We grow silicon crystals for research laboratories and need a furnace that pulls single crystals from a melt under argon.
A vacuum-vessel workshop will build 12 a year for our sites.

1. Crystal: silicon, 100 mm across, with at least 250 mm of full-diameter body. Pull speed 0.2 to 2.5 mm/min.
2. Seed and crucible turn in opposite directions at up to 15 rpm, with their axes within 0.5 mm.
3. The melt surface stays within 3 mm of one height while the body grows.
4. A finished crystal comes out while the hot chamber stays closed under argon.
5. The operator, standing on the floor, sees the seed touch the melt. The diameter is measured throughout the pull.
6. If the crucible splits, no melt may reach water-cooled metal.
7. An open door or lost cooling water must cut the heat. Cooling must continue through a power failure; town water at 2 bar and a drain are at hand.
8. Surfaces within reach stay below 60 °C.
9. Worn parts around the melt are changed by hand, without a crane.
10. Space with doors shut: 2.4 x 1.7 m under a 4.7 m ceiling. Dry mass at most 1,800 kg.
11. One person with tools, 130 kg together, can work at the top of the machine.
12. Supplies: a rectifier giving up to 30 V and 1,500 A DC, with two 300 mm² cables per pole; 65 l/min of cooling water at 3 bar; argon at 4 to 10 bar through a 1/4 inch face seal.
13. Our main pump has an ISO-F 63 flange and our small pump a KF50 flange. The chamber must reach 0.1 mbar and take 40 l/min of argon.
14. Price: middle of the market. Cost matters, but a lost run costs us more than a dearer part.
15. The workshop welds and machines vessels. Its largest lathe swings 570 mm.

---

**What one crystal asks for**

I plan a crystal with 280 mm of full-diameter body and a cone at each end, 370 mm in all. Its volume is 2.44 litres, so it weighs 2.44 x 2.33 = 5.7 kg. A 6 kg charge leaves a little melt behind. Molten, that charge fills 6 / 2.53 = 2.4 litres. The quartz crucible, 228 mm across and 110 mm high with a 6 mm wall, holds about 3.6 litres.

The hardest cases are a vessel under vacuum with pressurised water behind its walls, a crucible that splits, and a power failure with the melt still hot.

**Getting the crystal out past a hot chamber**

The machine has two rooms, one above the other. The crystal grows in the lower one and is raised through a 150 mm bore into a pull chamber. A hand-worked flap then closes below it, and the upper room can be vented and opened. The seed travels 1,700 mm: 425 down from its cooling position to the melt and 1,275 up. At the top, the crystal's tail hangs at 2,655 mm, clear of the flap's swing.

A rigid pull rod would hold the seed steadier. But its 1,700 mm stroke would have to stand above the pull chamber's top at 3,135 mm. That makes 4,835 mm before any drive, and the ceiling is at 4,700. So the seed hangs on a 1.5 mm tungsten rope.

The rope brings a pendulum with it. With about 2.35 m of free length, its natural speed is 60 / (2π√(2.35/9.81)) = 19.5 rpm. The required 15 rpm lies below that, but near enough to magnify any run-out.

**A winch that keeps the rope on the axis**

The whole winch head turns with the seed, fed through a slip ring. Its drum winds the rope on a 50 mm circle. A plain drum would let the rope wander sideways as it winds. This one runs on an M30 x 3 screw in a fixed nut, so it shifts 3 mm a turn, the same as its groove pitch.

An 8 kg load needs 8 x 9.81 x 0.025 = 2 N m. The self-locking worm gearmotor is rated at 30. Motor and gear stay in air, and a magnetic-fluid seal passes the shaft. Three levelling screws and a centring plate with 1.5 mm of play each way set the head over the crucible.

**Holding the melt level**

A full charge is about 70 mm deep, and the melt is held at 1,365 mm above the floor. The crucible therefore starts 60 mm up its 120 mm stroke and rises as the melt is used. At the end of the body about 0.7 kg remains, 11 mm deep. That needs 119 mm of lift, and the upper limit switch trips at about 118, so the level is then about 1 mm low. By the end of the tail it has fallen by about 6 mm.

A ball screw of 5 mm lead behind a 30:1 worm gives 0.17 mm per motor turn. The water-cooled shaft turns in a magnetic-fluid seal, and a bellows takes up the stroke.

**Opening the hot chamber**

Lifting the chamber off like a bell would give access all round. The parts around the melt stand 497 mm high, so the top of the machine would rise from about 4,190 to 4,690 mm, some 10 mm under the ceiling. A powered hoist would have to raise the whole tower each time.

I choose a front door instead. Its opening is 396 mm wide, and the widest hot part is 390. Every layer lifts out by hand.

Air pressure closes the door with 0.424 x 1.160 x 100,000 = 49 kN. One M12 swing bolt starts the seal. It must also hold when argon at the relief valve's 35 mbar pushes back with 1.7 kN.

**Heat, and where spilled melt goes**

The heater is a slotted graphite cylinder, 288 mm across with a 12 mm wall. Its 16 slits form two parallel paths of 590 mm² each. I estimate 0.0172 ohm, so 30 kW takes √(30,000 / 0.0172) = 1,320 A at 22.7 V. Water-cooled copper electrodes carry it through the floor.

The graphite cup round the crucible has four slits, so that it can shrink on cooling without crushing the quartz. Below the heater, a graphite tray holds 2.8 litres under the tops of its bosses. That takes the whole charge, even frozen at 2.6 litres.

The insulation is rigid carbon felt. Ceramic fibre board would not bear the heat beside the graphite liner, and the furnace would miss its basic duty of melting silicon run after run.

**Walls, water and a dead chiller**

The chamber wall is 6 mm 304L, with 12 mm of water and a 3 mm jacket outside. With the safety valve at 3.5 bar and vacuum inside, the hoop stress is 0.45 x 250 / 6 = 19 MPa. Buckling matters more, so five baffles stiffen the wall while they lead the water to and fro. The buckling pressure, and the stress in the flat lid and floor, must be worked out before release.

Seven circuits at 8 l/min take 56 l/min. At 30 kW the water warms by 30 / (0.93 x 4.19) = 7.7 K. A normally open valve releases the return to the drain when power fails, and town water enters through a check valve.

**Making twelve a year**

This volume pays for no moulds. The stand and platform are sawn S235 sections and laser-cut plate, welded and painted. Vessel shells are laser-cut, rolled and TIG welded. Most large seal grooves are machined after welding, since welding would distort them.

The chamber floor is 596 mm across and the lid 576, both too big for the lathe. They are laser-cut and milled. The valve box floor needs a turned flap seat; with its back corners rounded to 28 mm it swings 555 mm and fits. Graphite is turned and milled dry. The belt, coupling and electrode guards are sintered nylon.

Motors, gears, guides, ball screw, rotary seals, slip ring, gas controls, pyrometer and diameter camera are bought.

**Order of assembly**

The welded stand comes first, then the crucible lift, built on the bench. The chamber is lowered on, and the crucible shaft slides down through it. Next come the vacuum line, handwheel and electrodes, then the hot parts through the open front. The pull chamber follows, then columns, platform and ladder, seed rotation and winch head. Doors, argon and services come last, with the electrode guards fitted after the hoses are leak-tested.

**Check against the brief**

The model that follows does not yet have a closer rope guide, a second camera, heat guards on neck, valve box and pull door, a work platform at the front, a lower floor for the fixed platform or a ladder gate. It must not be released for building until they are in it.

1. Body length: 280 mm, met by geometry. Pull speed: the motor runs at 2 to 24 rpm for 0.2 to 2.5 mm/min; evenness is to be tested.
2. Rotation: speed and opposite directions met, as each has its own servo, the seed's set for up to 30 rpm and the crucible's for 20. The 0.5 mm between axes: missed, as the rope's guide leaves 0.5 mm of play each way, which swing at 15 rpm magnifies to 0.5 / (1 - (15 / 19.5)²) = 1.2 mm. The guide must leave less than 0.2 mm, and the seed's drive must be limited to 15 rpm, short of resonance. The axes are then to be tested after alignment, with rope swing included.
3. Melt height: the stroke covers the body but for its last millimetre of lift; control within 3 mm is to be tested.
4. Removal with the hot chamber closed: missed, as the vessel allows it but the access does not. The crystal is cut off at its 4 mm neck, which hangs just under the top of the pull door's opening. Flap lever and pull door lie 2.3 to 3.1 m up, where the platform does not serve them, so a movable work platform is needed at the front. Its reach has to be worked out, since the open flap's grip lies about 760 mm behind the deck's front edge.
5. Sight: missed for most operators standing on the floor. The line from the seed's tip over the heat shield's mouth rises at 45° and leaves the door window about 1,750 mm up, so they need a step. The camera looks down between crystal and heat shield; its accuracy is to be tested. A second camera, on the lid's sight glass, must show the seed's tip on a screen at standing height. Its mount and its cable's way have to be worked out, and its picture is to be tested.
6. Spilled melt: the tray's volume is enough, 2.8 litres against 2.4. Down a plain graphite pedestal, melt from under the cup could run through the 1.5 mm gap round it to the water-cooled shaft. The pedestal is therefore turned with a 96 mm drip collar right under the cup. Its lip stands (96 - 61.5) / 2 = 17 mm outside the sleeve that forms the gap, and sheds such melt into the tray. Whether any still gets past is to be tested.
7. Interlocks: door and flow switches are fitted; the cut-off through the cabinet's relay is to be tested. So is the town-water flow.
8. Surfaces below 60 °C: missed at the neck, the valve box walls and the pull door, which have no water jacket and need stand-off sheet guards where hands can reach them. How these go round glands, pump pipe, hoses, cables and the door's clamps has to be worked out. The temperatures of all else within reach are to be tested.
9. Changing hot parts by hand: met, as 390 mm passes the 396 mm opening and no piece weighs over 6 kg.
10. Space: met at about 2,110 x 1,460 x 4,190 mm. Mass: 1,550 kg by estimate, so the pieces still missing from the model must be kept within the 250 kg left.
11. Work at the top: missed, as the platform's rail is too low and its ladder has no gate. The platform is designed for 1,500 N against 1,275 needed; its beams' stress has yet to be worked out, and it is to be load-tested. Under a 4.7 m ceiling its headroom is only 1,673 mm, so most people must stoop.
12. Supplies: met for water at 56 l/min, for the argon connection and for the cables, whose lugs take an M16 bolt at each pole. Heater current and voltage are within the rectifier's limits by estimate, to be tested. The circuits' pressure loss has to be worked out, for 3 bar and for the town's 2.
13. Pump flanges: met, by the main valve's ISO-F 63 end and the pull chamber's KF50 pipe. Argon: met, with a 50 l/min controller. The 0.1 mbar is to be tested.
14. Price: not costed; parts and workshop hours have to be priced before release.
15. Lathe limit: met, as the largest turned piece swings 555 mm of the 570.

Three weak spots remain. The main door's single bolt sits 512 mm above the door's middle, so the seal's lower free corner needs a sum for 35 mbar inside and a test before pumping. If it opens, more bolts must go into the door's free notches. The platform's guard rail is only 748 mm high, low for a floor at 3 m. It must be 1,100 mm: lowering the floor by 352 mm gives that with the rail's top left where it is, and 2,025 mm of headroom, but the 20 mm posts and the middle rail must be redesigned for it, the head's cables, which now climb through that height, must be re-laid, and room for the pipes and hoses below has to be checked. The head's balance arm sweeps 23 mm above that rail, so the platform's stop button must stay latched while anyone works there. The ladder's opening also needs a locked gate whose key comes out of the head's drive switch only when that is off. The opening is 444 mm wide and the platform only 384 mm deep between its rails, so the gate needs two leaves to swing inward.

design.py (build123d, millimetres) builds the pieces and their assembly, and ends with product, the parts list, where each made piece names the folder of its shop programs. Its other words: bodies: what moves as one, the first standing still; joins: how the copies of a body hold; joints: a tree, each at 0 in the pose drawn; stops: copies that meet at the end of a range; couples: gears, screws, belts and cables; springs: their two ends; cables: drawn only; order: each copy with the way it comes from, and how far; show: about six seconds of the product at work; carries: the load of its use; yearly: how many are made in a year; spec: the ratings, loads, sizes and flows of such a product; drives: what moves each axis; tools: tool points with their payload; unit: two parts of one bought reducer or screw; harnesses: wires and cables with their ends, holds and runs, cut to length. Part 1 of 10:

FILE: design.py
"""Wire-pull Czochralski crystal growth furnace.

The furnace axis is z. The doors face +x (front), the ladder stands at -x (back).
Sizes come first, then the pieces module by module, then their places, joins and order of assembly.
"""

import math

from build123d import *


# ---------------------------------------------------------------- sizes

# Stand
DECK_L, DECK_W, DECK_T, DECK_Z = 1000, 1300, 20, 925
TUBE, TUBE_WALL, TUBE_R = 80, 5, 8
VENT_D, ANCHOR_D, BUS_STAY_DEPTH, FLOOR_BOLT_DEPTH = 6, 18, 13, 26
LEG_X, LEG_Y = 455, 605
FOOT, FOOT_T = 90, 15
TOP_RAIL_H, LOW_RAIL_H = 100, 90
UNDER_DECK = DECK_Z - DECK_T
UNDER_RAIL = UNDER_DECK - TOP_RAIL_H
SILL_Z = FOOT_T + LOW_RAIL_H
SHORT_RAIL, LONG_RAIL = 2 * LEG_X - TUBE, 2 * LEG_Y - TUBE
BEARER_Y = 300
CROSS_Y, TIE_X, ANCHOR_X = 235, -330, 275
GUSSET, GUSSET_T, GUSSET_OUT = 120, 10, 25
PAD_X, PAD_W, PAD_T = (-115, 415), 420, 15
RISER_D, RISER_BORE, RISER_H, RISER_FLAT, WELL_FLAT, DEE_CORNER = 596, 500, 60, 135, 115, 12

# Columns, platform and ladder
COLUMN, COLUMN_WALL, COLUMN_R, COLUMN_X, COLUMN_Y = 90, 6, 9, -565, 230
COLUMN_PLATE_W, COLUMN_PLATE_T = 190, 25
COLUMN_BOLTS_Z, COLUMN_SLEEVE_D, COLUMN_SLEEVE_BORE = (150, 380, 610, 840), 22, 14
COLUMN_CAP, COLUMN_CAP_T, CAP_PITCH = 158, 15, 124
PLATFORM_Z, PLATFORM_T = 3027, 8
PLATFORM_X, PLATFORM_Y = (-735, -159), 461
NOTCH_X, NOTCH_Y, WING_Y = -305, 97, 300
BEAM_W, BEAM_H, BEAM_WALL, BEAM_R, BEAM_Y, END_CAP_T = 40, 100, 3, 5, 350, 2
GUARD, GUARD_WALL, GUARD_R, GUARD_H, GUARD_MID = 20, 2, 3, 748, 460
GUARD_VENT_D, GUARD_VENT, BEAM_HOLE_D = 3, (0, -GUARD / 2, 50), 12
GUARD_BACK, GUARD_FRONT, GUARD_NOTCH = -722, -172, -318
GUARD_SIDE, GUARD_GATE, GUARD_WING, GUARD_NECK = 448, 232, 315, 110
HOOK_Z, HOOK_D, HOOK_REACH, HOOK_RISE, HOOK_BEND = 3722, 8, 28, 30, 12
STILE_D, STILE_BORE, STILE_Y, LADDER_X, LADDER_LEAN = 33.7, 27.3, 183, -1571, 15
RUNG_D, RUNG_BORE, RUNG_FIRST, RUNG_PITCH, RUNGS = 25, 19, 244, 325, 9
SHOE_T, LADDER_LUG_X, LADDER_BOLT_X = 6, (-782, -695), -715

# Main chamber
FLOOR_Z, FLOOR_T, LID_T, LID_COVER_T = DECK_Z + RISER_H, 20, 20, 10
HEARTH_Z, WALL_H = FLOOR_Z + FLOOR_T, 1120
LID_Z = HEARTH_Z + WALL_H
LID_TOP = LID_Z + LID_T + LID_COVER_T
LID_D, LID_COVER_D = 576, 524
JACKET_R, JACKET_T = 265, 3
WALL_R, WALL_T = 250, 6
WATER_D, WATER_FLAT, WATER_DEEP, WATER_CORNER = 470, 100, 8, 9  # water rooms of floor and lid
FLOOR_COVER_T, FLOOR_BOLT_SUNK, ELECTRODE_HOLE = 8, 12, 38
FLOOR_BOLT_CIRCLE, FLOOR_BOLT_ANGLES = 566, (72, 112, 158, 202, 248, 288)
SERVICE_ANGLE = 127  # side of the water, gas and pyrometer ports
JACKET_PORTS_Z = (1045, 2085)
BAFFLES, BAFFLE_T, BAFFLE_PLAY, BAFFLE_PASS, CUT_OUT_ANGLE = 5, 4, 0.5, 70, 160
LID_PORT_CIRCLE, LID_PORT_ANGLES = 380, (SERVICE_ANGLE - 10, SERVICE_ANGLE + 10)
FLOOR_PORTS = [(-135, -165), (-135, 165)]
NIPPLE_SPIGOT, NIPPLE_L, GAS_INLET_L = 16, 30, 50
NECK_D, NECK_BORE, NECK_JOINT_Z = 172, 150, 2242
NECK_FLANGE_D, NECK_FLANGE_T, NECK_BOLT_CIRCLE, NECK_BOLTS = 225, 20, 200, 8  # bolt circle of ISO-F 160
TOP_PORT_Y, TOP_PORT_LEAN, TOP_PORT_D, TOP_PORT_BORE = -198, 12, 80, 74
TOP_PORT_SUNK, TOP_PORT_H, TOP_SEAT_D, TOP_SEAT_T, TOP_CAP_T, TOP_CAP_CIRCLE = 42, 88, 128, 22, 14, 106
CAMERA_ANGLE, CAMERA_R, CAMERA_LEAN, CAMERA_THREAD = 149, 198, 10, (30, 1.5)
CAMERA_PORT_D, CAMERA_PORT_BORE, CAMERA_PORT_SUNK, CAMERA_PORT_H = 27, 16, 36, 32
CAMERA_PANE_D, CAMERA_PANE_T, CAMERA_RING = 24, 4, (19, 2.5)
CAMERA_CAP_D, CAMERA_CAP_H, CAMERA_CAP_WEB, LENS_D, AIM_SCREWS_Z = 42, 22, 2, 28, (6, 18)

# Main door and its window
FLANGE_X, FLANGE_T, DOOR_T = 140, 20, 20
DOOR_X = FLANGE_X + FLANGE_T
DOOR_FACE = DOOR_X + DOOR_T
DOOR_W, DOOR_H, DOOR_Z = 500, 1240, HEARTH_Z + WALL_H / 2
OPENING_W, DOOR_OPENING_W = 396, 350
DOOR_SEAL = (424, 1160, 40, 7)  # width, height, corner and cord
NOTCHES, NOTCH_PITCH, NOTCH_W, NOTCH_ROOT = 6, 205, 14, 235
BULGE_X, BULGE_R, BULGE_H, BULGE_CAP_T = -115, 365, 1146, 4
LINING_R, LINING_H, LINING_CAP_T = 352, 1100, 8
DOOR_VENTS, DOOR_DRAINS = [(197, -80), (197, 80)], [(230, 0)]
DOOR_BAFFLES_Z, DOOR_BAFFLE_END, WEIR_ANGLE = (1200, 1400, 1775), 33, 26
DOOR_WATER_Z, DOOR_WATER_Y, WATER_WAY, WATER_LEAF_D, WATER_LEAF_H = (1005, 1812), 200, 9, 26, 30
LEAF_SPOT_D, LEAF_SPOT_R = 10, 27
SWIVEL_H, SWIVEL_ANGLE, SWIVEL_SCREW = 30, 145, 35
WINDOW_X, WINDOW_Z, WINDOW_TILT = 415, 1681, 25
WINDOW_W, WINDOW_H, WINDOW_FRAME_T, WINDOW_FLANGE_T = 170, 290, 16, 19
HOOD_W, HOOD_H = 150, 280
HOOD_T, HOOD_WATER, HOOD_LINING_T, HOOD_END_X, BLEED_SCREW = 6, 9, 8, 222, (0, 18)
SHADE_W, SHADE_H, SHADE_T = 90, 220, 3
PANE_W, PANE_H, PANE_T, SIGHT_W, SIGHT_H = 104, 234, 15, 80, 210
HINGE_BACK, HINGE_OUT, HINGE_PIN, DOOR_SWING = 10, 25, 16, 110
KNOB_RACE_T = 4
HINGE_LUG_H, HINGE_LEAF_H, HINGE_WASHER_T, HINGE_BUSH_D = 25, 40, 2, 20
DOOR_HINGE_RISE = 410
SWING_X, SWING_Y, SWING_Z = 133, -243, DOOR_Z + (NOTCHES - 1) * NOTCH_PITCH / 2
KNOB_TURNS, SWING_EYE_T, FORK_PIN = 7, 12.4, 8
SWING_BRIDGE, CLAMP_BRIDGE = (-6, -11), (-4, -9.5)  # inner corner of each fork's bridge
INTERLOCK_Z, INTERLOCK_PITCH, SWITCH_TAP = 1965, 70, 10

# Sight glasses
SIGHT_D, SIGHT_BORE, SIGHT_CIRCLE, SIGHT_SCREWS, SIGHT_CAP_T = 88, 48, 77, 6, 8
GLASS_D, GLASS_T, CUSHION_T, GLASS_RING = 66, 8, 1, (55, 3)
BED_T, PANE_PLAY = 0.5, 0.1  # each pane lies on PTFE, and its cap seats on steel without clamping it
GLASS_SUNK, WINDOW_SPACER_T = GLASS_T + CUSHION_T + PANE_PLAY, BED_T + PANE_T + CUSHION_T + PANE_PLAY
SIDE_PORT_D, SIDE_PORT_L = 45, 76

# Valve box, flap and pull chamber
BOX_Z, BOX_FLANGE_T, BOX_FLOOR_T, BOX_TOP, BOX_ROOF_T = 2283, 24, 25, 2600, 10
BOX_BACK, BOX_Y, BOX_WALL_T, BOX_CORNER = -258, 125, 8, 28
SEAT_Z = BOX_Z + BOX_FLOOR_T
SEAT_RING = (158, 5)
SEAT_WAY_R, SEAT_WAY_Z, SEAT_NIPPLE_L, WATER_PLUG_L = 85, 11, 32, 12
PULL_R, PULL_T, PULL_TOP = 115, 5, 3115
PULL_WALL_R, PULL_BAFFLES, PULL_WATER, PULL_GAUGE, PULL_RELIEF = 105, 3, ((95, 2640), (115, 3060)), (-140, 85), (-150, 2558)
PULL_FLANGE_X, PULL_DOOR_T = 95, 15
PULL_DOOR_X = PULL_FLANGE_X + FLANGE_T
PULL_DOOR_W, PULL_DOOR_H, PULL_DOOR_Z = 274, 784, 2695
PULL_OPENING = (200, 720)
PULL_SEAL = (228, 748, 34, 5)
CLAMP_X, CLAMP_Y, CLAMP_PITCH, CLAMPS, CLAMP_EAR, CLAMP_NUT_H = 83, 143, 166, 5, 20, 8
CLAMP_NUT_TURNS, EYE_BOLT_L = 7, 70  # the bolts' ends, which keep the slackened nuts
PULL_HINGE_RISE, PULL_PORT_Z, PULL_PORT_L = 249, 2515, 42
SWITCH_GAP, FLAT_SWITCH_W, FLAT_SWITCH_PITCH = 1.5, 18, 36
PULL_SWITCH_Z = PULL_DOOR_Z + PULL_DOOR_H / 2 + SWITCH_GAP + FLAT_SWITCH_W / 2
FLAP_X, FLAP_Z, FLAP_D, FLAP_T, FLAP_OPEN = -128, 2355, 176, 12, 120
FLAP_SHAFT_D, FLAP_SHAFT_Y = 20, (-206, 187)
FLAP_COLLAR_D, FLAP_COLLAR_T, FLAP_END_PLAY, GLAND_PAD_BORE, SETTING_HOLE, WASHER_T = 30, 6, 0.2, 26, 9, 3
LEVER_L, LEVER_T, LEVER_Y, LEVER_LEAD, LEVER_WASHER_T, FLAP_SWITCH_R, SWITCH_PLATE_T = 150, 15, 172.5, 90, 3, 62, 12
FLAP_ARM_Z, FLAP_STOP_R, FLAP_STOP_D, FLAP_SCREWS_Y = (-30, -18), 85, 16, (-14, 14)
GLAND_PAD_D, GLAND_PAD_T, GLAND_D, GLAND_T, GLAND_L, GLAND_CIRCLE = 112, 12, 80, 10, 34, 64
SQUARE = 14
FLAP_LOCK_R, FLAP_LOCK_SEAT, FLAP_LOCK_DRAW, FLAP_LOCK_REACH, FLAP_LOCK_TURNS = 100, 10, 1.3, 24.5, 7
FLAP_LOCK_TIP, FLAP_LOCK_MOUTH, FLAP_LOCK_HOME = 2, 12, 3.2  # with the flap shut, the screw is tight so many turns out
FLAP_FLAT, FLAP_KEY, LEAD_STAY_L = 9, (6, 32), 85
VENT_VALVE_L, VENT_TURNS, VENT_RING = 13, 3, (10, 2.5)
AUX_X, AUX_Z, AUX_END_Z, AUX_D, AUX_BEND, AUX_VENT_Z = -370, 2443, 1182, 32, 64, 1365
AUX_STAY_Z, AUX_STAY_W, AUX_STAY_T, AUX_STAY_L, AUX_LUG_L, AUX_LUG_T = 1230, 24, 12, 275, 40, 8
GLAND_HOLE, GLAND_RING, AUX_HOLE, BOX_SEAM_X = 40, (36, 3), AUX_D + 0.2, -190

# Neck, posts and seed rotation
CROWN_D, CROWN_T = 326, 20
CROWN_Z, CROWN_FLANGE_Z = PULL_TOP + CROWN_T, PULL_TOP - CROWN_T
CROWN_BORE, CROWN_RING, CROWN_CIRCLE = 100, (110, 5), 160
SLEEVE_D, SLEEVE_H, ARGON_Z = 104, 90, 3213
PORTED_D, PORTED_BORE, PORTED_H = 88.9, 80.9, 105
NECK_PORT_ANGLE, NECK_PORT_R, NECK_PORT_Z, NECK_PORT_L = 245, 72, 3287, 39
POST_D, POST_H, POST_CIRCLE, POST_START, POST_FOOT_T, POST_FLATS = 38, 270, 270, 90, 8, 46
STAGE_D, STAGE_BORE, STAGE_Z, STAGE_T = 324, 130, 3447, 18
CENTRING_D, CENTRING_Z, CENTRING_T, CENTRING_CIRCLE = 240, STAGE_Z + STAGE_T, 20, 200
CENTRING_LUG_R = 147
HOUSING_D, HOUSING_Z, HOUSING_H, HOUSING_CAP_T = 110, CENTRING_Z + CENTRING_T, 125, 12
HOUSING_CIRCLE, HOUSING_ANGLES, HOUSING_CAP_CIRCLE, HOUSING_BORE, BELT_WAY_H = 99, (35, 110, 250, 325), 90, 86, 62
SPINDLE_D, SPINDLE_BORE, SEED_SPINDLE_Z, SEED_PULLEY_Z = 40, 18, 3400, 3510
SPINDLE_SEAT, SPINDLE_SHANK = SPINDLE_D + 0.01, SPINDLE_D - 0.03  # k5 under the bearings, f7 where they pass
SLIP_RING_Z, SLIP_RING_H, HUB_Z, HUB_D, HUB_T, HUB_BORE, HUB_CIRCLE = 3630, 127, 3765, 158, 16, 35, 136
SEED_MOTOR_X, SEED_MOTOR_Z, MOTOR_PLATE_T, MOTOR_FOOT_T, PILLAR_Y = -120, 3555, 10, 10, 61
MOTOR_FOOT_SCREWS = [(-88, -50), (-88, 50)]
SEAL_D, SEAL_WAIST, SEAL_H, SEAL_FLANGE_T, SEAL_CIRCLE, FACE_RING = 112, 74, 70, 10, 98, (78, 3)
BELLOWS_D, BELLOWS_BORE, BELLOWS_FLANGE_T, BELLOWS_RING_T = 80, 56, 12, 15
STUB_D, STUB_BORE, WELD_LIP = 60.3, 56.3, (BELLOWS_BORE + 1, 2.5)  # the lip stands within a groove of that bore and cord
SERVO_D, SERVO_H, SERVO_CIRCLE, SERVO_SHAFT = 104, 62, 88, 14
PULLEY_TEETH, PULLEY_D, PULLEY_H, BELT_W, BELT_RISE = 44, 68.9, 30, 15, 12.5  # HTD 5M
SHROUD_D, SHROUD_T, SHROUD_EAR_T, MOTOR_PLATE_R = 88, 2.5, 4, 60

# Head; x and y in the head's own frame, which is turned by HEAD_TURN
HEAD_Z, HEAD_TURN, HEAD_PLATE_T = 3818, 13, 10
HEAD_PLATE_X, HEAD_PLATE_Y = (-275, 182), (-102, 140)
ARM_ANGLE, ARM_L, ARM_W, WEIGHT_R, WEIGHT_D, WEIGHT_H = 24, 430, 70, 365, 84, 62
DRUM_D, DRUM_X, ROPE_D, ROPE_PITCH = 50, (-32, 22), 1.5, 3
ROPE_GROOVE_TIP, ROPE_ANCHOR, DRUM_SOCKET = 0.9, (0, -19, 6 * ROPE_PITCH), (26, 3)
WINCH_X, WINCH_Y, WINCH_Z, WINCH_W, WINCH_H = (-100, 174), -DRUM_D / 2, 77, 120, 140
WINCH_FOOT_W, WINCH_FOOT_T, WINCH_BEVEL, WINCH_BORE, WINCH_WINDOW, WINCH_LEAD, COVER_TAP = 150, 12, 6, 72, 60, 1, 12
ROPE_WAY = (HUB_BORE, 19), (20, WINCH_Z + 10), (40, WINCH_H)
WINCH_SCREWS = [(x, WINCH_Y + y) for x in (-85, 80, 160) for y in (-68, 68)]
WINCH_COVER_X, WINCH_COVER_T, TAIL_D, TAIL_L = -20, 6, 76, 121
WINCH_SHAFT_D, WINCH_SHAFT_X, TRAVERSE_D, TRAVERSE_L, TRAVERSE_CIRCLE = 15, (-258, 268), 30, 193, 58
GEAR_X, GEAR_H = (-269, -185), 127
GEAR_SCREWS = [(x, WINCH_Y + y) for x in (-257, -197) for y in (-45, 45)]
DRUM_BORE, DRUM_KEY_X, GEAR_KEY_X = WINCH_SHAFT_D + 0.1, -10, -227
GEAR_BUSH_D, GEAR_FLOAT = 14, 3
CAM_SWITCH_CIRCLE, CAM_SWITCH_FLANGE_T = 47, 8
CAP_STUB_H, PIN_D, POINTER_L = 34, 3, 190
SEED_UP, SEED_DOWN, CHUCK_Z, CHUCK_L, SEED_SOCKET, SEED_L = 1275, 425, 1830, 120, 10.1, 50
SEED_PIN_D, SEED_PIN_RISE, SEED_PIN_L, SEED_PIN_SEAT = 4, 15, 21, -10
ROPE_RATE = math.pi * DRUM_D / 360

# Crucible lift and spindle
LIFT_Z, LIFT_X, LIFT_W, LIFT_PLATE_T = SILL_Z + PAD_T, (-115, 375), 340, 25
LIFT_FOOT_Z = LIFT_Z + LIFT_PLATE_T
LIFT_BACK_Z, LIFT_TOP_Z, LIFT_TOP_T = LIFT_FOOT_Z + LIFT_PLATE_T, 690, 20
LIFT_BACK_X, RIB_Y, RIB_T = 200, 86, 15
RIB_FOOT_X, RIB_KNEE_Z, RIB_TOP_X, RIB_HOLE_X, RIB_HOLES_Z, RIB_HOLE_D = 362, 470, 333, 293, (332, 457, 582), 45
LIFT_BASE_SCREWS = [(x, y) for x in (-85, 150) for y in (-138, 138)]
JACK_SCREWS = [(x, y) for x in (-45, 110) for y in (-150, 150)]
LIFT_SCREW_HOLE, LIFT_SCREW_SEAT, LIFT_SCREW_SUNK, CLAMPING_WASHER_T = 18, 42, 15, 5
LIFT_FOOT_SCREWS = [(x, y) for x in (255, 345) for y in (-135, 135)]
LIFT_TOP_SCREWS = [(LIFT_BACK_X + LIFT_PLATE_T / 2, y) for y in (-75, -25, 25, 75)]
TERMINAL_X, TERMINAL_SCREWS_Y = (247, 329), (-60, 60)
STROKE = 120
GUIDE_Y, GUIDE_Z, GUIDE_L, GUIDE_PITCH, GUIDE_H, BLOCKS_Z = 90, 215, 460, 60, 30, (340, 480)
CARRIAGE_X, CARRIAGE_Z, CARRIAGE_Y, CARRIAGE_T = 150, (300, 520), 130, 20
TABLE_Z, TABLE_T, TABLE_END, CHEEK_T = 375, 20, -75, 10
STOP_Y, STOP_D, STOP_L, STOP_STUD, LIMIT_Y = -45, 32, 48, 24.5, 45
BALL_SCREW_X, BALL_SCREW_LEAD, BALL_NUT_CIRCLE, BALL_NUT_HOLE = 125, 5, 51, 40.2
THRUST_D, THRUST_H, THRUST_CIRCLE, SCREW_TAIL = 68, 28, 53, 14
WORM_X, WORM_Z, WORM_RATIO, REDUCER_CIRCLE, LIFT_MOTOR_Y, LIFT_MOTOR_CIRCLE = 165, 759, 30, 75, 70, 70
HANDWHEEL_D, HANDWHEEL_Y, HAND_SHAFT_D, COUPLINGS_Y, HANGER_PITCH = 150, -700, 14, (-520, -85), 100
HANGER_FOOT, HANGER_FOOT_T, HANGER_SHIFT, SHIMS, SHIM_T = 128, 10, 5, 4, 1
COUPLING_D, COUPLING_L = 40, 44
HANGER_BUSH_D, HANGER_BUSH_BORE, HANGER_BUSH_LAND = 20.06, HAND_SHAFT_D + 0.2, 26  # the bore closes by 0.05 when it is pressed in
HANGER_L, DOG_D, DOG_L, DOG_TONGUE, DOG_BITE, CLUTCH_TRAVEL = 50, 24, 14, 6, 7, 10
SET_COLLAR_D, SET_COLLAR_L, CLUTCH_SPRING_L, CLUTCH_SWITCH_Y, CLUTCH_SWITCH_GAP = 28, 10, 40, -152, 2
HAND_FLAT, COUPLING_PITCH, HANDWHEEL_SCREW = 6, 24, 46
CRUCIBLE_MOTOR_Y, MOTOR_ARM_T, ARM_GUSSET_X = -230, 12, 46
SHROUD_PLATE_T, SHROUD_H, SHROUD_CUP_H = 4, 28, 47
SHROUD_SEAM = 0.5  # the crucible's belt guard is in two halves, to fit the printer
COUPLING_GUARD_D, COUPLING_GUARD_Y, COUPLING_GUARD_PITCH = 54, (-164, -51), 70
CARTRIDGE_Z, CARTRIDGE_H, CARTRIDGE_D, CARTRIDGE_CIRCLE = 315, 95, 90, 126
SHAFT_Z, SHAFT_TOP, CRUCIBLE_PULLEY_Z, STUB_Z, UNION_STAY_Y = 260, 930, 275, 800, 85
JOURNAL_D, NOSE_SPIGOT, NOSE_THREAD, NOSE_L = 35, (32, 12), (30, 2), 34
SHAFT_THREAD_L, SHAFT_SPACER_L, QUILL_THREAD_L, QUILL_COLLAR, BEARING_SUNK = 12, 5, 13, (53, 5), 4
UNDERCUT, UNDERCUT_L = 2.3, 3  # on the diameter, behind a thread of pitch 1.5

# Hot zone
CHARGE_KG, MELT_Z, CRYSTAL_D = 6, 1365, 100  # the lift keeps the melt at this height
PYROMETER_Z = 1300  # level with the middle of the heater
HOT_D, HEARTH_RING_BORE, HEARTH_RING_H, HEARTH_T, HEARTH_SPIGOT = 390, 282, 35, 15, 4
DUCT_W, DUCT_BORE, HOT_CORNER, FLOOR_FELT_T, TOP_FELT_T, HEARTH_HOLE, GAS_HOLE_X = 86, 70, 8.5, 35, 30, 62, 105
TRAY_Z = HEARTH_Z + HEARTH_RING_H + HEARTH_T + FLOOR_FELT_T
TRAY_H, TRAY_FLOOR_T, TRAY_BORE, TRAY_BOSS_D = 74, 6, 294, HEARTH_HOLE + 10
LINER_D, LINER_BORE, LINER_H, LINER_LAP = 314, 304, 299, 4
LINER_Z, LINER_LAP_D = TRAY_Z + TRAY_H - LINER_LAP, (LINER_D + LINER_BORE) / 2
HOT_LID_Z, HOT_LID_D, HOT_LID_BORE, HOT_LID_T = LINER_Z + LINER_H, 356, 256, 12
SHIELD_GAP, SHIELD_TIP_D, SHIELD_MOUTH, SHIELD_FLARE, SHIELD_T, SHIELD_RIM_D = 25, 148, 212, 12, 6, 270
TOP_FELT_BORE, TOP_FELT_STEP = 240, 10
HEATER_D, HEATER_BORE, HEATER_Z, HEATER_H, HEATER_SLITS, SLIT_W, SLIT_BRIDGE = 288, 264, 1170, 270, 16, 5, 40
HEATER_LEG_W, HEATER_LEG_H, HEATER_LEG_BORE, HEATER_FOOT_T, HEATER_POST_D = 86, 45, 248, 20, 54
POST_SLEEVE, HEARTH_SLEEVE_BORE, PEDESTAL_D = (60, 57, 157), 50, 46
GAS_WINDOW_D, GAS_WINDOW_Z, EAVE_D, EAVE_Z, EAVE_T, ROOF_RISE = 20, 19, 84, 32, 3, 7
WELL_COLLAR, SKIRT_D, SKIRT_H, SHAFT_SLEEVE_BORE, SHAFT_SLEEVE_H, THROAT_GAP, THROAT_L = 20, 76, 29, 54, 185, 1.5, 65
DRIP_COLLAR_D, DRIP_COLLAR_H, DRIP_LIP = 96, 13, 5
CUP_Z, CUP_FLOOR_T, CRUCIBLE_D, CRUCIBLE_H, CRUCIBLE_T, CRUCIBLE_CORNER = 1209, 20, 228, 110, 6, 45
CUP_D, CUP_BORE, CUP_H, CUP_SLIT_W = CRUCIBLE_D + 22, 230.5, CUP_FLOOR_T + CRUCIBLE_H - 8, 3  # takes a 9 inch crucible
CUP_SLIT = (CUP_H + CUP_SLIT_W, CUP_FLOOR_T + CRUCIBLE_CORNER - 10)

# Heater supply; x and y about each electrode
ELECTRODE_Y, ELECTRODE_D, ELECTRODE_Z, INSULATOR_T, ELECTRODE_RING = 105, 30, 825, 5, (43, 3)
SHANK_D, SHANK_Z, JAW_H, JAW_L, JAW_CAP_L, JAW_GAP, JAW_PITCH, SPRING_WASHER_T = 28, (845, 945), 40, 70, 26, 1, 50, 2.5
BUS_Z, BUS_T, BUS_W, BUS_START, BUS_END, BUS_BEND, BUS_STAY_X = 858, 12, 80, -20, -340, 16, -262
LUG_Z, LUG_MARGIN, COVER_WALL, POLE_GUARD_W, POLE_GUARD_Z = 812, 30, 3, 93, (766, 834, 972)
COLLAR_T, COLLAR_ROOF, ELECTRODE_BORE, CASCADE_D, WATER_PORTS_Z, WATER_PORT_R = 35, 8, 18, 14, (-40, -8), 42
HOSE_SLOT, HOSE_SWEEP = 16, 26  # the guard's slot, and how far aside it opens where the hoses bend
DISC_SPRING, DISC_SPRING_H, ELECTRODE_WASHER_D = (63, 31, 1.8), 3.65, 64  # the spring is 4.15 high when free
LUG_BOX_L, LUG_BOX_Z, LUG_BOX_EARS, GLAND_PITCH, CABLE_GLAND = 116, 678, 116, 56, (40, 1.5)

# Vacuum line
PIPE_D, PIPE_BORE, EXHAUST_X, BRANCH_Z, BRANCH_HOLE = 76.1, 70.1, -197, 238, 66
ISO_D, ISO_T, RING_WEB, CLAW_CIRCLE, CLAW_T, CLAW_GROOVE = 95, 12, 3.9, 110, 8, 2  # ISO-K 63
EXHAUST_FACE_Z, TRAP_FACE_Z = 815, 163
VALVE_X, VALVE_L, VALVE_BLOCK, BALL_D, BALL_BORE, ACTUATOR_RISE, ACTUATOR_CIRCLE = -495, 150, 100, 80, 50, 117, 70
BALL_SLOT_Z, TONGUE, BALL_SEAT_Z, BALL_SEAT_FLOAT, BALL_SEAT_RING = 32, 8, 36, 0.15, (55, 3)
BRANCH_FACE_X = VALVE_X + VALVE_L / 2 + RING_WEB
SADDLE_X, SADDLE_PITCH, U_BOLT_X, U_BOLT_R, TEST_PORT_X = -300, 50, -325, PIPE_D / 2 + 3, -303
SADDLE_W, SADDLE_LEG, SADDLE_T, SADDLE_BEND = 120, 48, 4, 5
GAUGE_Z, RELIEF_Z, KF16_STUB_L, KF16_SEAT_R = 535, 400, 40, 33
KF = {16: (30, 17.2, 20), 50: (75, 52.2, 57)}  # flange, recess and tube of KF16 and KF50

# Argon
GAS_BLOCK, GAS_BLOCK_L, GAS_BLOCK_W, GAS_BLOCK_H, GAS_SIDE_Z = (-475, 610), 258, 32, 30, 14
FILTER_X, REGULATOR_X, CONTROLLER_X, GAS_VALVES_X, GAS_FOOT_T, GAS_TAP = 30, 60, 129, (198, 228), 8, 9
MOUNT, MOUNT_SCREWS, MOUNT_PORT, CONTROLLER_PORTS, C_SEAL = 28.6, 21.8, 7.75, 92, (7.4, 0.6)  # surface mount 1.125 and MFC down port
GAS_TUBE_D, GAS_TUBE_WALL, GAS_BORE, GAS_LEAN, GAS_SPIGOT, GAS_NIPPLE_L = 6, 0.8, 4.6, 30, (8, 5), 30
GAS_LINK_D = 3.5  # slanted, it still starts within the C-seal's bore
ARGON_LEAD, ARGON_BEND, ARGON_TURN, ARGON_RUN, ARGON_STAY_T = 13, 15, 155, 150, 4

# Wiring and cooling water
PANEL_X, PANEL_Y, PANEL_T, PANEL_WING, PANEL_GAP = (TUBE / 2 - LEG_X, -160), 583, 6, (100, 706), 2
PANEL_LUG, PANEL_LUG_T = 40, 8
COUPLER_X, COUPLER_PITCH, COUPLER_ROWS, EARTH_SPOT = -185, 40, (680, 630, 580, 500, 440, 380), (-385, 380)
MANIFOLD, MANIFOLD_WALL, MANIFOLD_R, MANIFOLD_L, MANIFOLD_CAP_T = 40, 3, 5, 300, 12
MANIFOLD_X, SUPPLY_Z, RETURN_Z, CIRCUITS, CIRCUIT_PITCH, MAIN_SPIGOT, MAIN_L = -70, 732, 777, 7, 42, 25, 45
BUSH_D, HEAD_WAY, STOP_BUTTON = 40, (0, 110), (-110, 520)
BUTTON_PLATE, BUTTON_PLATE_T, PLATFORM_STOP_X = 70, 8, -320
DECK_WAYS = {"upper": (-270, 400), "jacket": (-200, 400), "door": (15, 400), "cables": (-335, 470), "argon": (-385, 525)}
BRIDGE_T, BRIDGE_L, BRIDGE_H, BRIDGE_BAR, TIE_ROD_D, TIE_ROD_L = 6, 50, 21, 6, 12, 200
SOCKET_L, MOTOR_SOCKET_ANGLE, RISER_ANGLE, EARTH_ANGLE, EARTH_Z, HOSE_D, HOSE_BORE, GAS_HOSE_D = 10, 115, 135, 152, 1080, 12, 9, 10
JACKET_TIES_Z, COLUMN_TIES_Z, SHELL_TIES_Z = range(1170, 2100, 280), range(770, 2800, 250), range(2720, 3000, 200)
JACKET_TIE_ROWS = {"hinge": (84, 3), "jacket": (99, 4), "argon": (113, 4), "downcomer": (145, 4)}  # angle and count

# Standard parts: head, key, clearance hole and pitch by thread
SCREW = {4: (7, 3, 4.5, 0.7), 5: (8.5, 4, 5.5, 0.8), 6: (10, 5, 6.6, 1), 8: (13, 6, 9, 1.25),
         10: (16, 8, 11, 1.5), 12: (18, 10, 13.5, 1.75), 16: (24, 14, 17.5, 2), 20: (30, 17, 22, 2.5), 24: (36, 19, 26, 3)}
HEXAGON = {6: (10, 4, 5.2), 8: (13, 5.3, 6.8), 10: (16, 6.4, 8.4), 12: (18, 7.5, 10.8)}  # flats, head, nut
GROOVE = {2.5: (3.4, 1.9), 3: (4, 2.3), 5: (6.6, 3.85), 7: (9, 5.4)}  # width and depth by cord
DOVETAIL = {5: (4.2, 10), 7: (5.9, 13)}  # mouth, and the pocket where the cutter enters, by cord
PIPE_THREAD, PIPE_THREAD_L = (20.96, 1.814), 12  # G1/2
MAIN_THREAD = (33.25, 2.309)  # G1
CUTTER_R = 6.5  # left by a 12 mm end mill
EDGE_BREAK, CORNER_R = 0.4, 1  # on cut edges and corners that a hand meets
EYE_BOLT, EYE_BOLT_DEPTH = 10, 20  # lifting points
TIGHT, SLIDING = 0.02, 0.02  # what the seat of a ground pin is under size, and that of an outer ring which must slide is over size

# Materials and finishes
S235, C45, SS, SS304 = "mild steel S235", "steel C45", "stainless steel 304L", "stainless steel 304"
GAS_STEEL = "stainless steel 316L"
SHAFT_STEEL = "stainless steel 17-4PH"  # bar as sold, aged to H1150
ALU, BRONZE, GRAPHITE, QUARTZ = "aluminium 6061-T6", "bronze CuSn12", "graphite", "quartz glass"
FELT = "rigid carbon felt"
BLUE, PINK, BRIGHT, CARBON, SLEEVED = "#0f6fd2 paint", "#c98fb4 paint", "stainless steel", "graphite", "#9a3324 plastic"

UP, DOWN, FRONT, BACK, LEFT, RIGHT = (0, 0, 1), (0, 0, -1), (1, 0, 0), (-1, 0, 0), (0, -1, 0), (0, 1, 0)
SIDES, ORIGIN, CUT = (-1, 1), [(0, 0, 0)], Mode.SUBTRACT

# ---------------------------------------------------------------- features that many pieces share

PIECES = {}


def made(name, material, finish=BRIGHT, **more):
    """Enters the piece below in the parts list as made."""
    PIECES[name] = {"folder": name.lower().replace(" ", "_").replace("-", "_"), "material": material, "finish": finish, **more}
    return lambda maker: maker


def bought(name, sold_as, finish=None, **more):
    """Enters the piece below in the parts list as bought."""
    PIECES[name] = {"bought": sold_as, **({"finish": finish} if finish else {}), **more}
    return lambda maker: maker


def sin(degrees):
    return math.sin(math.radians(degrees))


def cos(degrees):
    return math.cos(math.radians(degrees))


def radial(angle, r=1, z=0):
    return (r * cos(angle), r * sin(angle), z)


def circle_of(diameter, count, z=0, start=0):
    """Points evenly spaced on a pitch circle."""
    return [radial(start + 360 * k / count, diameter / 2, z) for k in range(count)]


def level(points, z):
    return [(p[0], p[1], z) for p in points]


def within(frame, points):
    """Points of a frame, as seen from outside it."""
    return [tuple((frame * Pos(*p)).position) for p in points]


def facing(at, way, x=None):
    """A place whose z points along way."""
    return Location(Plane(origin=at, x_dir=x, z_dir=way))


def thread(male, d, pitch, start, way, length):
    return {"male": male, "d": d, "pitch": pitch, "from": list(start), "to": list(Vector(start) + Vector(way) * length)}


def tapped(d, starts, way, depth):
    return [thread(False, d, SCREW[d][3], start, way, depth) for start in starts]


def span(width, middle=0):
    return (middle - width / 2, middle + width / 2)


def block(xs, ys, zs, mode=Mode.ADD):
    with Locations((min(xs), min(ys), min(zs))):
        Box(abs(xs[1] - xs[0]), abs(ys[1] - ys[0]), abs(zs[1] - zs[0]), align=Align.MIN, mode=mode)


def rod(d, starts, way, length, mode=Mode.ADD):
    with Locations(*[facing(start, way) for start in starts]):
        Cylinder(d / 2, length, align=(Align.CENTER, Align.CENTER, Align.MIN), mode=mode)


def drill(d, starts, way, depth):
    rod(d, starts, way, depth, CUT)


def pointed(d, starts, way, depth):
    """Holes with the cone of a 118 degree drill."""
    drill(d, starts, way, depth)
    with Locations(*[facing(Vector(start) + Vector(way) * depth, way) for start in starts]):
        Cone(d / 2, 0, 0.3 * d, align=(Align.CENTER, Align.CENTER, Align.MIN), mode=CUT)


def clear(d, starts, way, depth, sunk=0):
    """Clearance holes for screws of size d, counterbored where sunk is given."""
    drill(SCREW[d][2], starts, way, depth)
    if sunk:
        drill(SCREW[d][0] + 1.5, starts, way, sunk)


def countersink(d, starts, way, depth):
    clear(d, starts, way, depth)
    with Locations(*[facing(start, way) for start in starts]):
        Cone(1.12 * d, d / 2, 0.62 * d, align=(Align.CENTER, Align.CENTER, Align.MIN), mode=CUT)


def tap(d, starts, way, depth):
    """Blind tapped holes; the core runs two pitches past the thread."""
    pitch = SCREW[d][3]
    drill(d, starts, way, depth)
    drill(round(d - pitch + 0.01, 1), starts, way, depth + 2 * pitch)


def turn(*profile, mode=Mode.ADD):
    """Revolves a closed profile of (diameter, z) about z."""
    with BuildSketch(Plane.XZ) as section:
        Polygon(*[(d / 2, z) for d, z in profile], align=None)
    revolve(section.sketch, Axis.Z, mode=mode)


def steps(z, *lands, bore=0, mode=Mode.ADD):
    """A stepped round from z upward; each land is (diameter, z at its end)."""
    profile = [(bore, z)]
    for d, end in lands:
        profile += [(d, z), (d, end)]
        z = end
    turn(*profile, (bore, z), mode=mode)


def ease(size, *rims):
    """Chamfers the round edges (diameter, z) that lie about the z axis."""
    chamfer([edge for edge in edges().filter_by(GeomType.CIRCLE) for d, z in rims
             if math.isclose(2 * edge.radius, d, abs_tol=1e-3) and edge.arc_center == Vector(0, 0, z)], size)


def round_corners():
    """Rounds the square outside corners of a plate's outline."""
    flats = faces().filter_by(GeomType.PLANE)
    fillet([edge for edge in edges().filter_by(Axis.Z) if sum(edge in flat.edges() for flat in flats) == 2 and not edge.is_interior], CORNER_R)


def break_edges(*heights):
    """Breaks the edges that the piece has so far in its faces at these heights."""
    chamfer([edge for z in heights for edge in faces().filter_by(Plane.XY).filter_by_position(Axis.Z, *span(0.01, z)).edges()], EDGE_BREAK)


def lead_in(d, z, length, bore=False):
    """A 20 degree lead for a seal or a press fit, from the end at z upward, or downward if length is negative."""
    relief = 2 * abs(length) * sin(20) / cos(20) * (1 if bore else -1)
    turn((d + relief, z), (d - relief, z), (d - relief, z + 2 * length), mode=CUT)


def cutter_radii(r, axis=Axis.Z):
    """Rounds the inside corners that a cutter along the axis leaves."""
    fillet([edge for edge in edges().filter_by(axis) if edge.is_interior], r)


def prism(points, amount, plane=Plane.XY, mode=Mode.ADD):
    with BuildSketch(plane) as outline:
        Polygon(*points, align=None)
    extrude(outline.sketch, amount, dir=plane.z_dir, mode=mode)


def slab(w, h, corner, zs, at=(0, 0), mode=Mode.ADD):
    """A rectangle with round corners between two heights."""
    with BuildSketch(Plane.XY.offset(zs[0])) as outline:
        with Locations(at):
            RectangleRounded(w, h, corner)
    extrude(outline.sketch, zs[1] - zs[0], mode=mode)


def stadium(d, centres, zs, mode=Mode.ADD):
    """Two half rounds, at the origin and at x = centres, and what lies between them."""
    with BuildSketch(Plane.XY.offset(zs[0])) as outline:
        SlotCenterPoint((centres / 2, 0), (centres, 0), d)
    extrude(outline.sketch, zs[1] - zs[0], mode=mode)


def hexagon(flats, zs, mode=Mode.ADD):
    with BuildSketch(Plane.XY.offset(zs[0])) as outline:
        RegularPolygon(flats / 2, 6, major_radius=False)
    extrude(outline.sketch, zs[1] - zs[0], mode=mode)


def dee(d, flat, zs, mode=Mode.ADD):
    """A disc cut off at x = flat."""
    with BuildSketch(Plane.XY.offset(zs[0])) as outline:
        Circle(d / 2)
        with Locations((flat, 0)):
            Rectangle(d, d, align=(Align.MIN, Align.CENTER), mode=CUT)
        if mode == CUT:
            fillet(outline.vertices(), DEE_CORNER)
    extrude(outline.sketch, zs[1] - zs[0], mode=mode)


def box_section(w, h, wall, corner, length):
    slab(w, h, corner, (0, length))
    slab(w - 2 * wall, h - 2 * wall, corner - wall, (0, length), mode=CUT)


def rolled(r, t, height, start, sweep):
    """A rolled sheet of outside radius r, from the angle start."""
    with BuildSketch(Plane.XZ.rotated((0, 0, start))) as section:
        with Locations((r - t, 0)):
            Rectangle(t, height, align=Align.MIN)
    revolve(section.sketch, Axis.Z, sweep)


def baffle(r, jacket, start, end):
    """Stands between a wall of radius r and its jacket; it stops short of the angle end, and the water passes there."""
    with BuildPart() as strip:
        rolled(jacket - BAFFLE_PLAY, jacket - BAFFLE_PLAY - r, BAFFLE_T, start, end - start - math.degrees(BAFFLE_PASS / r))
    return strip.part


def ring_groove(ring, starts, way):
    """Face grooves for the O-ring (bore, cord), sunk along way; the ring lies on the wall of the vacuum side."""
    width, depth = GROOVE[ring[1]]
    with BuildSketch(*[Plane(facing(start, way)) for start in starts]) as groove:
        Circle(ring[0] / 2 + width)
        Circle(ring[0] / 2, mode=CUT)
    extrude(groove.sketch, depth, dir=way, mode=CUT)


def cord_groove(seal, z):
    """The groove of a rectangular seal, sunk into the face at z."""
    w, h, corner, cord = seal
    width, depth = GROOVE[cord]
    with BuildSketch(Plane.XY.offset(z)) as groove:
        RectangleRounded(w + width, h + width, corner + width / 2)
        RectangleRounded(w - width, h - width, corner - width / 2, mode=CUT)
    extrude(groove.sketch, -depth, mode=CUT)


def seal_path(w, h, corner):
    with BuildSketch(mode=Mode.PRIVATE) as loop:
        RectangleRounded(w, h, corner)
    return loop.sketch.wire()


def dovetail(cord):
    """The section (across, deep) of a 60 degree groove, which keeps its seal when a door or the flap is open."""
    mouth, depth = DOVETAIL[cord][0], GROOVE[cord][1]
    root = mouth + 2 * depth * sin(30) / cos(30)
    return [(-mouth / 2, 0), (mouth / 2, 0), (root / 2, depth), (-root / 2, depth)]


def groove_corners(seal):
    """The plain corners of a door's groove, and the middles of the pockets where the dovetail cutter enters."""
    w, h, corner, cord = seal
    centres = [(sx * (w / 2 - corner), sy * (h / 2 - corner)) for sx, sy in ((1, 1), (-1, 1), (-1, -1), (1, -1))]
    arcs = [Edge.make_circle(corner, Plane((*centre, 0)), 90 * k, 90 * k + 90) for k, centre in enumerate(centres)]
    with BuildSketch(mode=Mode.PRIVATE) as bends:
        for arc in arcs:
            SlotArc(arc, GROOVE[cord][0])
    return bends.sketch, [tuple(arc @ 0) for arc in arcs]


def dovetail_groove(seal, z):
    w, h, corner, cord = seal
    bends, entries = groove_corners(seal)
    for angle, across, along in ((0, w, h), (90, h, w), (180, w, h), (270, h, w)):
        prism([(across / 2 + u, z - deep) for u, deep in dovetail(cord)], along - 2 * corner,
              Plane.XZ.rotated((0, 0, angle)).offset(corner - along / 2), CUT)
    extrude(Pos(0, 0, z) * bends, GROOVE[cord][1], dir=DOWN, mode=CUT)
    drill(DOVETAIL[cord][1], level(entries, z), DOWN, GROOVE[cord][1])


def kf_flange(size, z=0):
    """A KF flange whose face, at z, looks up."""
    outside, recess, tube = KF[size]
    turn((0, z), (outside, z), (outside, z - 3), (tube, z - kf_depth(size)), (0, z - kf_depth(size)))
    drill(recess, [(0, 0, z)], DOWN, 2.5)


def kf_depth(size):
    return 3 + (KF[size][0] - KF[size][2]) / 2 * math.tan(math.radians(15))


def keyseat(shaft, width, length, z, angle=0):
    """A seat for a parallel key in a shaft along z, at that angle from +x."""
    with BuildSketch(Plane.YZ.rotated((0, 0, angle)).offset(shaft / 2 - 0.6 * width)) as seat:
        with Locations((0, z)):
            SlotOverall(length, width, rotation=90)
    extrude(seat.sketch, width, mode=CUT)


def slit(width, zs, angle, reach):
    """A slit with round ends between two heights, outward from the z axis at that angle."""
    with BuildSketch(Plane.YZ.rotated((0, 0, angle))) as slot:
        with Locations((0, sum(zs) / 2)):
            SlotCenterToCenter(abs(zs[1] - zs[0]), width, rotation=90)
    extrude(slot.sketch, reach, mode=CUT)


def keyway_root(bore, width):
    return bore / 2 + 0.4 * width + 0.3


def keyway(bore, width, zs):
    block((0, keyway_root(bore, width)), span(width + 0.05), zs, CUT)


PORTS = {}


def ports(piece, *entries):
    """Enters where lines end on a bought unit: the kind of end, its mouth, and the way out."""
    PORTS[piece] = entries
    return lambda maker: maker


def sockets(piece, length=SOCKET_L + 2):
    """The round sockets and cable outlets of a bought unit."""
    for kind, mouth, way in PORTS[piece]:
        if kind != "fitting":
            rod(8 if kind == "lead" else int(kind.split()[0][1:]), [mouth], -Vector(way), length)


def plain_ring(d, bore, height):
    with BuildPart() as ring:
        steps(0, (d, height), bore=bore)
    return ring.part


def spacer_ring(shaft, length):
    """Lies against the inner ring of a bearing."""
    with BuildPart() as ring:
        steps(0, (shaft + 8, length), bore=shaft + 0.1)
        ease(0.5, (shaft + 0.1, 0), (shaft + 0.1, length))
    return ring.part


def plain_plate(w, h, t):
    with BuildPart() as plate:
        block(span(w), span(h), (0, t))
    return plate.part


# ---------------------------------------------------------------- standard parts

def make_cap_screw(d, length):
    with BuildPart() as screw:
        steps(-length, (d, 0), (SCREW[d][0], d))
        hexagon(SCREW[d][1], (0.45 * d, d), CUT)
    return screw.part


def make_hex_bolt(d, length):
    with BuildPart() as bolt:
        steps(-length, (d, 0))
        hexagon(HEXAGON[d][0], (0, HEXAGON[d][1]))
    return bolt.part


def make_countersunk_screw(d, length):
    with BuildPart() as screw:
        turn((0, 0), (2.24 * d, 0), (d, -0.62 * d), (d, -length), (0, -length))
        hexagon(round(0.65 * d), (-0.4 * d, 0), CUT)
    return screw.part


def make_set_screw(d, length):
    with BuildPart() as screw:
        turn((0, 0), (d, 0), (d, 0.6 - length), (d - 1.2, -length), (0, -length))
        hexagon(d / 2, (-0.6 * d, 0), CUT)
    return screw.part


def make_nut(d):
    with BuildPart() as nut:
        hexagon(HEXAGON[d][0], (0, HEXAGON[d][2]))
        drill(d, ORIGIN, UP, d)
    return nut.part


def make_o_ring(bore, cord):
    with BuildPart() as ring:
        Torus((bore + cord) / 2, cord / 2)
    return ring.part


def make_key(width, length):
    """Lies along z, its underside at x = 0."""
    with BuildPart() as key:
        with BuildSketch(Plane.YZ):
            SlotOverall(length, width, rotation=90)
        extrude(amount=width)
    return key.part


BEARINGS = {6002: (15, 20.4, 32, 9), 6004: (20, 27, 42, 12), 6008: (40, 49, 68, 15), 6009: (45, 54.6, 75, 16)}


def make_inner_ring(number):
    bore, race, _, width = BEARINGS[number]
    return plain_ring(race, bore, width)


def make_outer_ring(number):
    _, race, outside, width = BEARINGS[number]
    return plain_ring(outside, race + 0.5, width)


@bought("E-clip", "DIN6799 12", BRIGHT)
def make_e_clip():
    with BuildPart() as clip:
        steps(0, (23, 1.3), bore=12)
        block((0, 12), span(10.3), (0, 1.3), CUT)
    return clip.part


@bought("Large washer", "heavy washer DIN 7349 M6, 6.4 x 17 x 3", BRIGHT, grams=5)
def make_large_washer():
    return plain_ring(17, 6.4, WASHER_T)


def ring_nut(d, outside, height):
    with BuildPart() as nut:
        steps(0, (outside, height), bore=d)
        with PolarLocations(outside / 2, 4):
            Box(4, 5, 2 * height, mode=CUT)
    return nut.part


@bought("Ring nut M30", "slotted ring nut KM6 M30x1.5, brass", "brass", grams=45, threads=[thread(False, 30, 1.5, (0, 0, 0), UP, 7)])
def make_ring_nut_m30():
    return ring_nut(30, 45, 7)


@bought("Ring nut M20", "precision lock nut M20x1", "steel", grams=35, threads=[thread(False, 20, 1, (0, 0, 0), UP, 10)])
def make_ring_nut_m20():
    return ring_nut(20, 32, 10)


@bought("Ring nut M35", "slotted ring nut KM7 M35x1.5", "steel", grams=70, threads=[thread(False, 35, 1.5, (0, 0, 0), UP, 8)])
def make_ring_nut_m35():
    return ring_nut(35, 52, 8)


@bought("Ring nut M45", "self-locking precision lock nut M45x1.5", "steel", grams=90, threads=[thread(False, 45, 1.5, (0, 0, 0), UP, 9)])
def make_ring_nut_m45():
    with BuildPart() as nut:
        add(ring_nut(45, 62, 9))
        steps(0, (62, 1), bore=53, mode=CUT)  # it bears on the inner ring only
    return nut.part


# ---------------------------------------------------------------- stand

TIE_L = 2 * CROSS_Y - TUBE

SADDLE_HOLES = [(0, LOW_RAIL_H / 2, z) for z in span(SADDLE_PITCH, TIE_L / 2)]
HANGER_HOLES = [(0, -TOP_RAIL_H / 2, SHORT_RAIL / 2 + x) for x in span(HANGER_PITCH, WORM_X)]
ANCHOR_HOLES = [(0, -LOW_RAIL_H / 2, SHORT_RAIL / 2 + s * ANCHOR_X) for s in SIDES]
BUTTON_SCREWS = [(s * 24, s * 24) for s in SIDES]
BUTTON_HOLES = within(Pos(*STOP_BUTTON), level(BUTTON_SCREWS, DECK_T))
BUS_STAYS = [(BUS_STAY_X, s * ELECTRODE_Y, 0) for s in SIDES]
LUG_BOX_HOLES = [(BUS_END, y, 0) for s in SIDES for y in span(LUG_BOX_EARS, s * ELECTRODE_Y)]
GAS_BLOCK_SCREWS = [(x, 0) for x in span(GAS_BLOCK_L - 16, GAS_BLOCK_L / 2)]
GAS_BLOCK_HOLES = [(GAS_BLOCK[0] + x, GAS_BLOCK[1], DECK_T) for x, _ in GAS_BLOCK_SCREWS]


def stand_rail(height, length):
    """Lies along z, with y up; the hole underneath vents the weldment."""
    with BuildPart() as rail:
        box_section(TUBE, height, TUBE_WALL, TUBE_R, length)
        drill(VENT_D, [(0, -height / 2, length / 2)], RIGHT, TUBE_WALL)
    return rail.part


@made("Foot plate", S235, BLUE)
def make_foot_plate():
    with BuildPart() as foot:
        block(span(FOOT), span(FOOT), (0, FOOT_T))
        drill(16, ORIGIN, UP, FOOT_T)  # vents and drains the leg
    return foot.part


@made("Leg", S235, BLUE)
def make_leg():
    with BuildPart() as leg:
        box_section(TUBE, TUBE, TUBE_WALL, TUBE_R, UNDER_DECK - FOOT_T)
    return leg.part


@made("Long top rail", S235, BLUE)
def make_long_top_rail():
    return stand_rail(TOP_RAIL_H, LONG_RAIL)


@made("Long low rail", S235, BLUE)
def make_long_low_rail():
    return stand_rail(LOW_RAIL_H, LONG_RAIL)


@made("Cross member", S235, BLUE)
def make_cross_member():
    return stand_rail(LOW_RAIL_H, SHORT_RAIL)


@made("Cross tie", S235, BLUE)
def make_cross_tie():
    with BuildPart() as tie:
        box_section(TUBE, LOW_RAIL_H, TUBE_WALL, TUBE_R, TIE_L)
        drill(5, SADDLE_HOLES, LEFT, TUBE_WALL)
    return tie.part


@made("Short top rail", S235, BLUE)
def make_short_top_rail():
    """Its tapped holes take the handwheel's hanger, and vent the other copies."""
    with BuildPart() as rail:
        box_section(TUBE, TOP_RAIL_H, TUBE_WALL, TUBE_R, SHORT_RAIL)
        drill(6, HANGER_HOLES, RIGHT, TUBE_WALL)
    return rail.part


@made("Short low rail", S235, BLUE)
def make_short_low_rail():
    with BuildPart() as rail:
        box_section(TUBE, LOW_RAIL_H, TUBE_WALL, TUBE_R, SHORT_RAIL)
        drill(ANCHOR_D, ANCHOR_HOLES, RIGHT, LOW_RAIL_H)  # for floor anchors
    return rail.part


@made("Gusset", S235, BLUE)
def make_gusset():
    with BuildPart() as gusset:
        prism([(0, 0), (GUSSET, 0), (GUSSET, 5), (5, GUSSET), (0, GUSSET)], GUSSET_T, Plane.XY.offset(-GUSSET_T / 2))
    return gusset.part


@made("Deck", S235, BLUE)
def make_deck():
    with BuildPart() as deck:
        slab(DECK_L, DECK_W, 5, (0, DECK_T))
        break_edges(0, DECK_T)
        dee(RISER_BORE, WELL_FLAT, (0, DECK_T), CUT)
        tap(8, BUS_STAYS, UP, BUS_STAY_DEPTH)
        tap(6, LUG_BOX_HOLES, UP, BUS_STAY_DEPTH)
        drill(BUSH_D, level(DECK_WAYS.values(), 0), UP, DECK_T)
        tap(4, BUTTON_HOLES, DOWN, SWITCH_TAP)
        tap(5, GAS_BLOCK_HOLES, DOWN, SWITCH_TAP)
    return deck.part


FLOOR_BOLTS = [radial(angle, FLOOR_BOLT_CIRCLE / 2) for angle in FLOOR_BOLT_ANGLES]


@made("Riser", S235, BLUE)
def make_riser():
    with BuildPart() as riser:
        dee(RISER_D, RISER_FLAT, (0, RISER_H))
        dee(RISER_BORE, WELL_FLAT, (0, RISER_H), CUT)
        tap(12, level(FLOOR_BOLTS, RISER_H), DOWN, FLOOR_BOLT_DEPTH)
    return riser.part


@made("Lift pad", S235, BLUE)
def make_lift_pad():
    with BuildPart() as pad:
        block(PAD_X, span(PAD_W), (0, PAD_T))
        break_edges(0, PAD_T)
        drill(12, level(LIFT_BASE_SCREWS, 0), UP, PAD_T)
    return pad.part


@made("Column plate", S235, BLUE)
def make_column_plate():
    with BuildPart() as plate:
        block(span(COLUMN_PLATE_W), (0, UNDER_DECK), (0, COLUMN_PLATE_T))
        drill(12, [(0, z, 0) for z in COLUMN_BOLTS_Z], UP, COLUMN_PLATE_T)
    return plate.part


# ---------------------------------------------------------------- columns, platform and ladder

UNDER_PLATFORM = PLATFORM_Z - PLATFORM_T
CAP_SCREWS = [(x, y) for x in span(CAP_PITCH) for y in span(CAP_PITCH)]
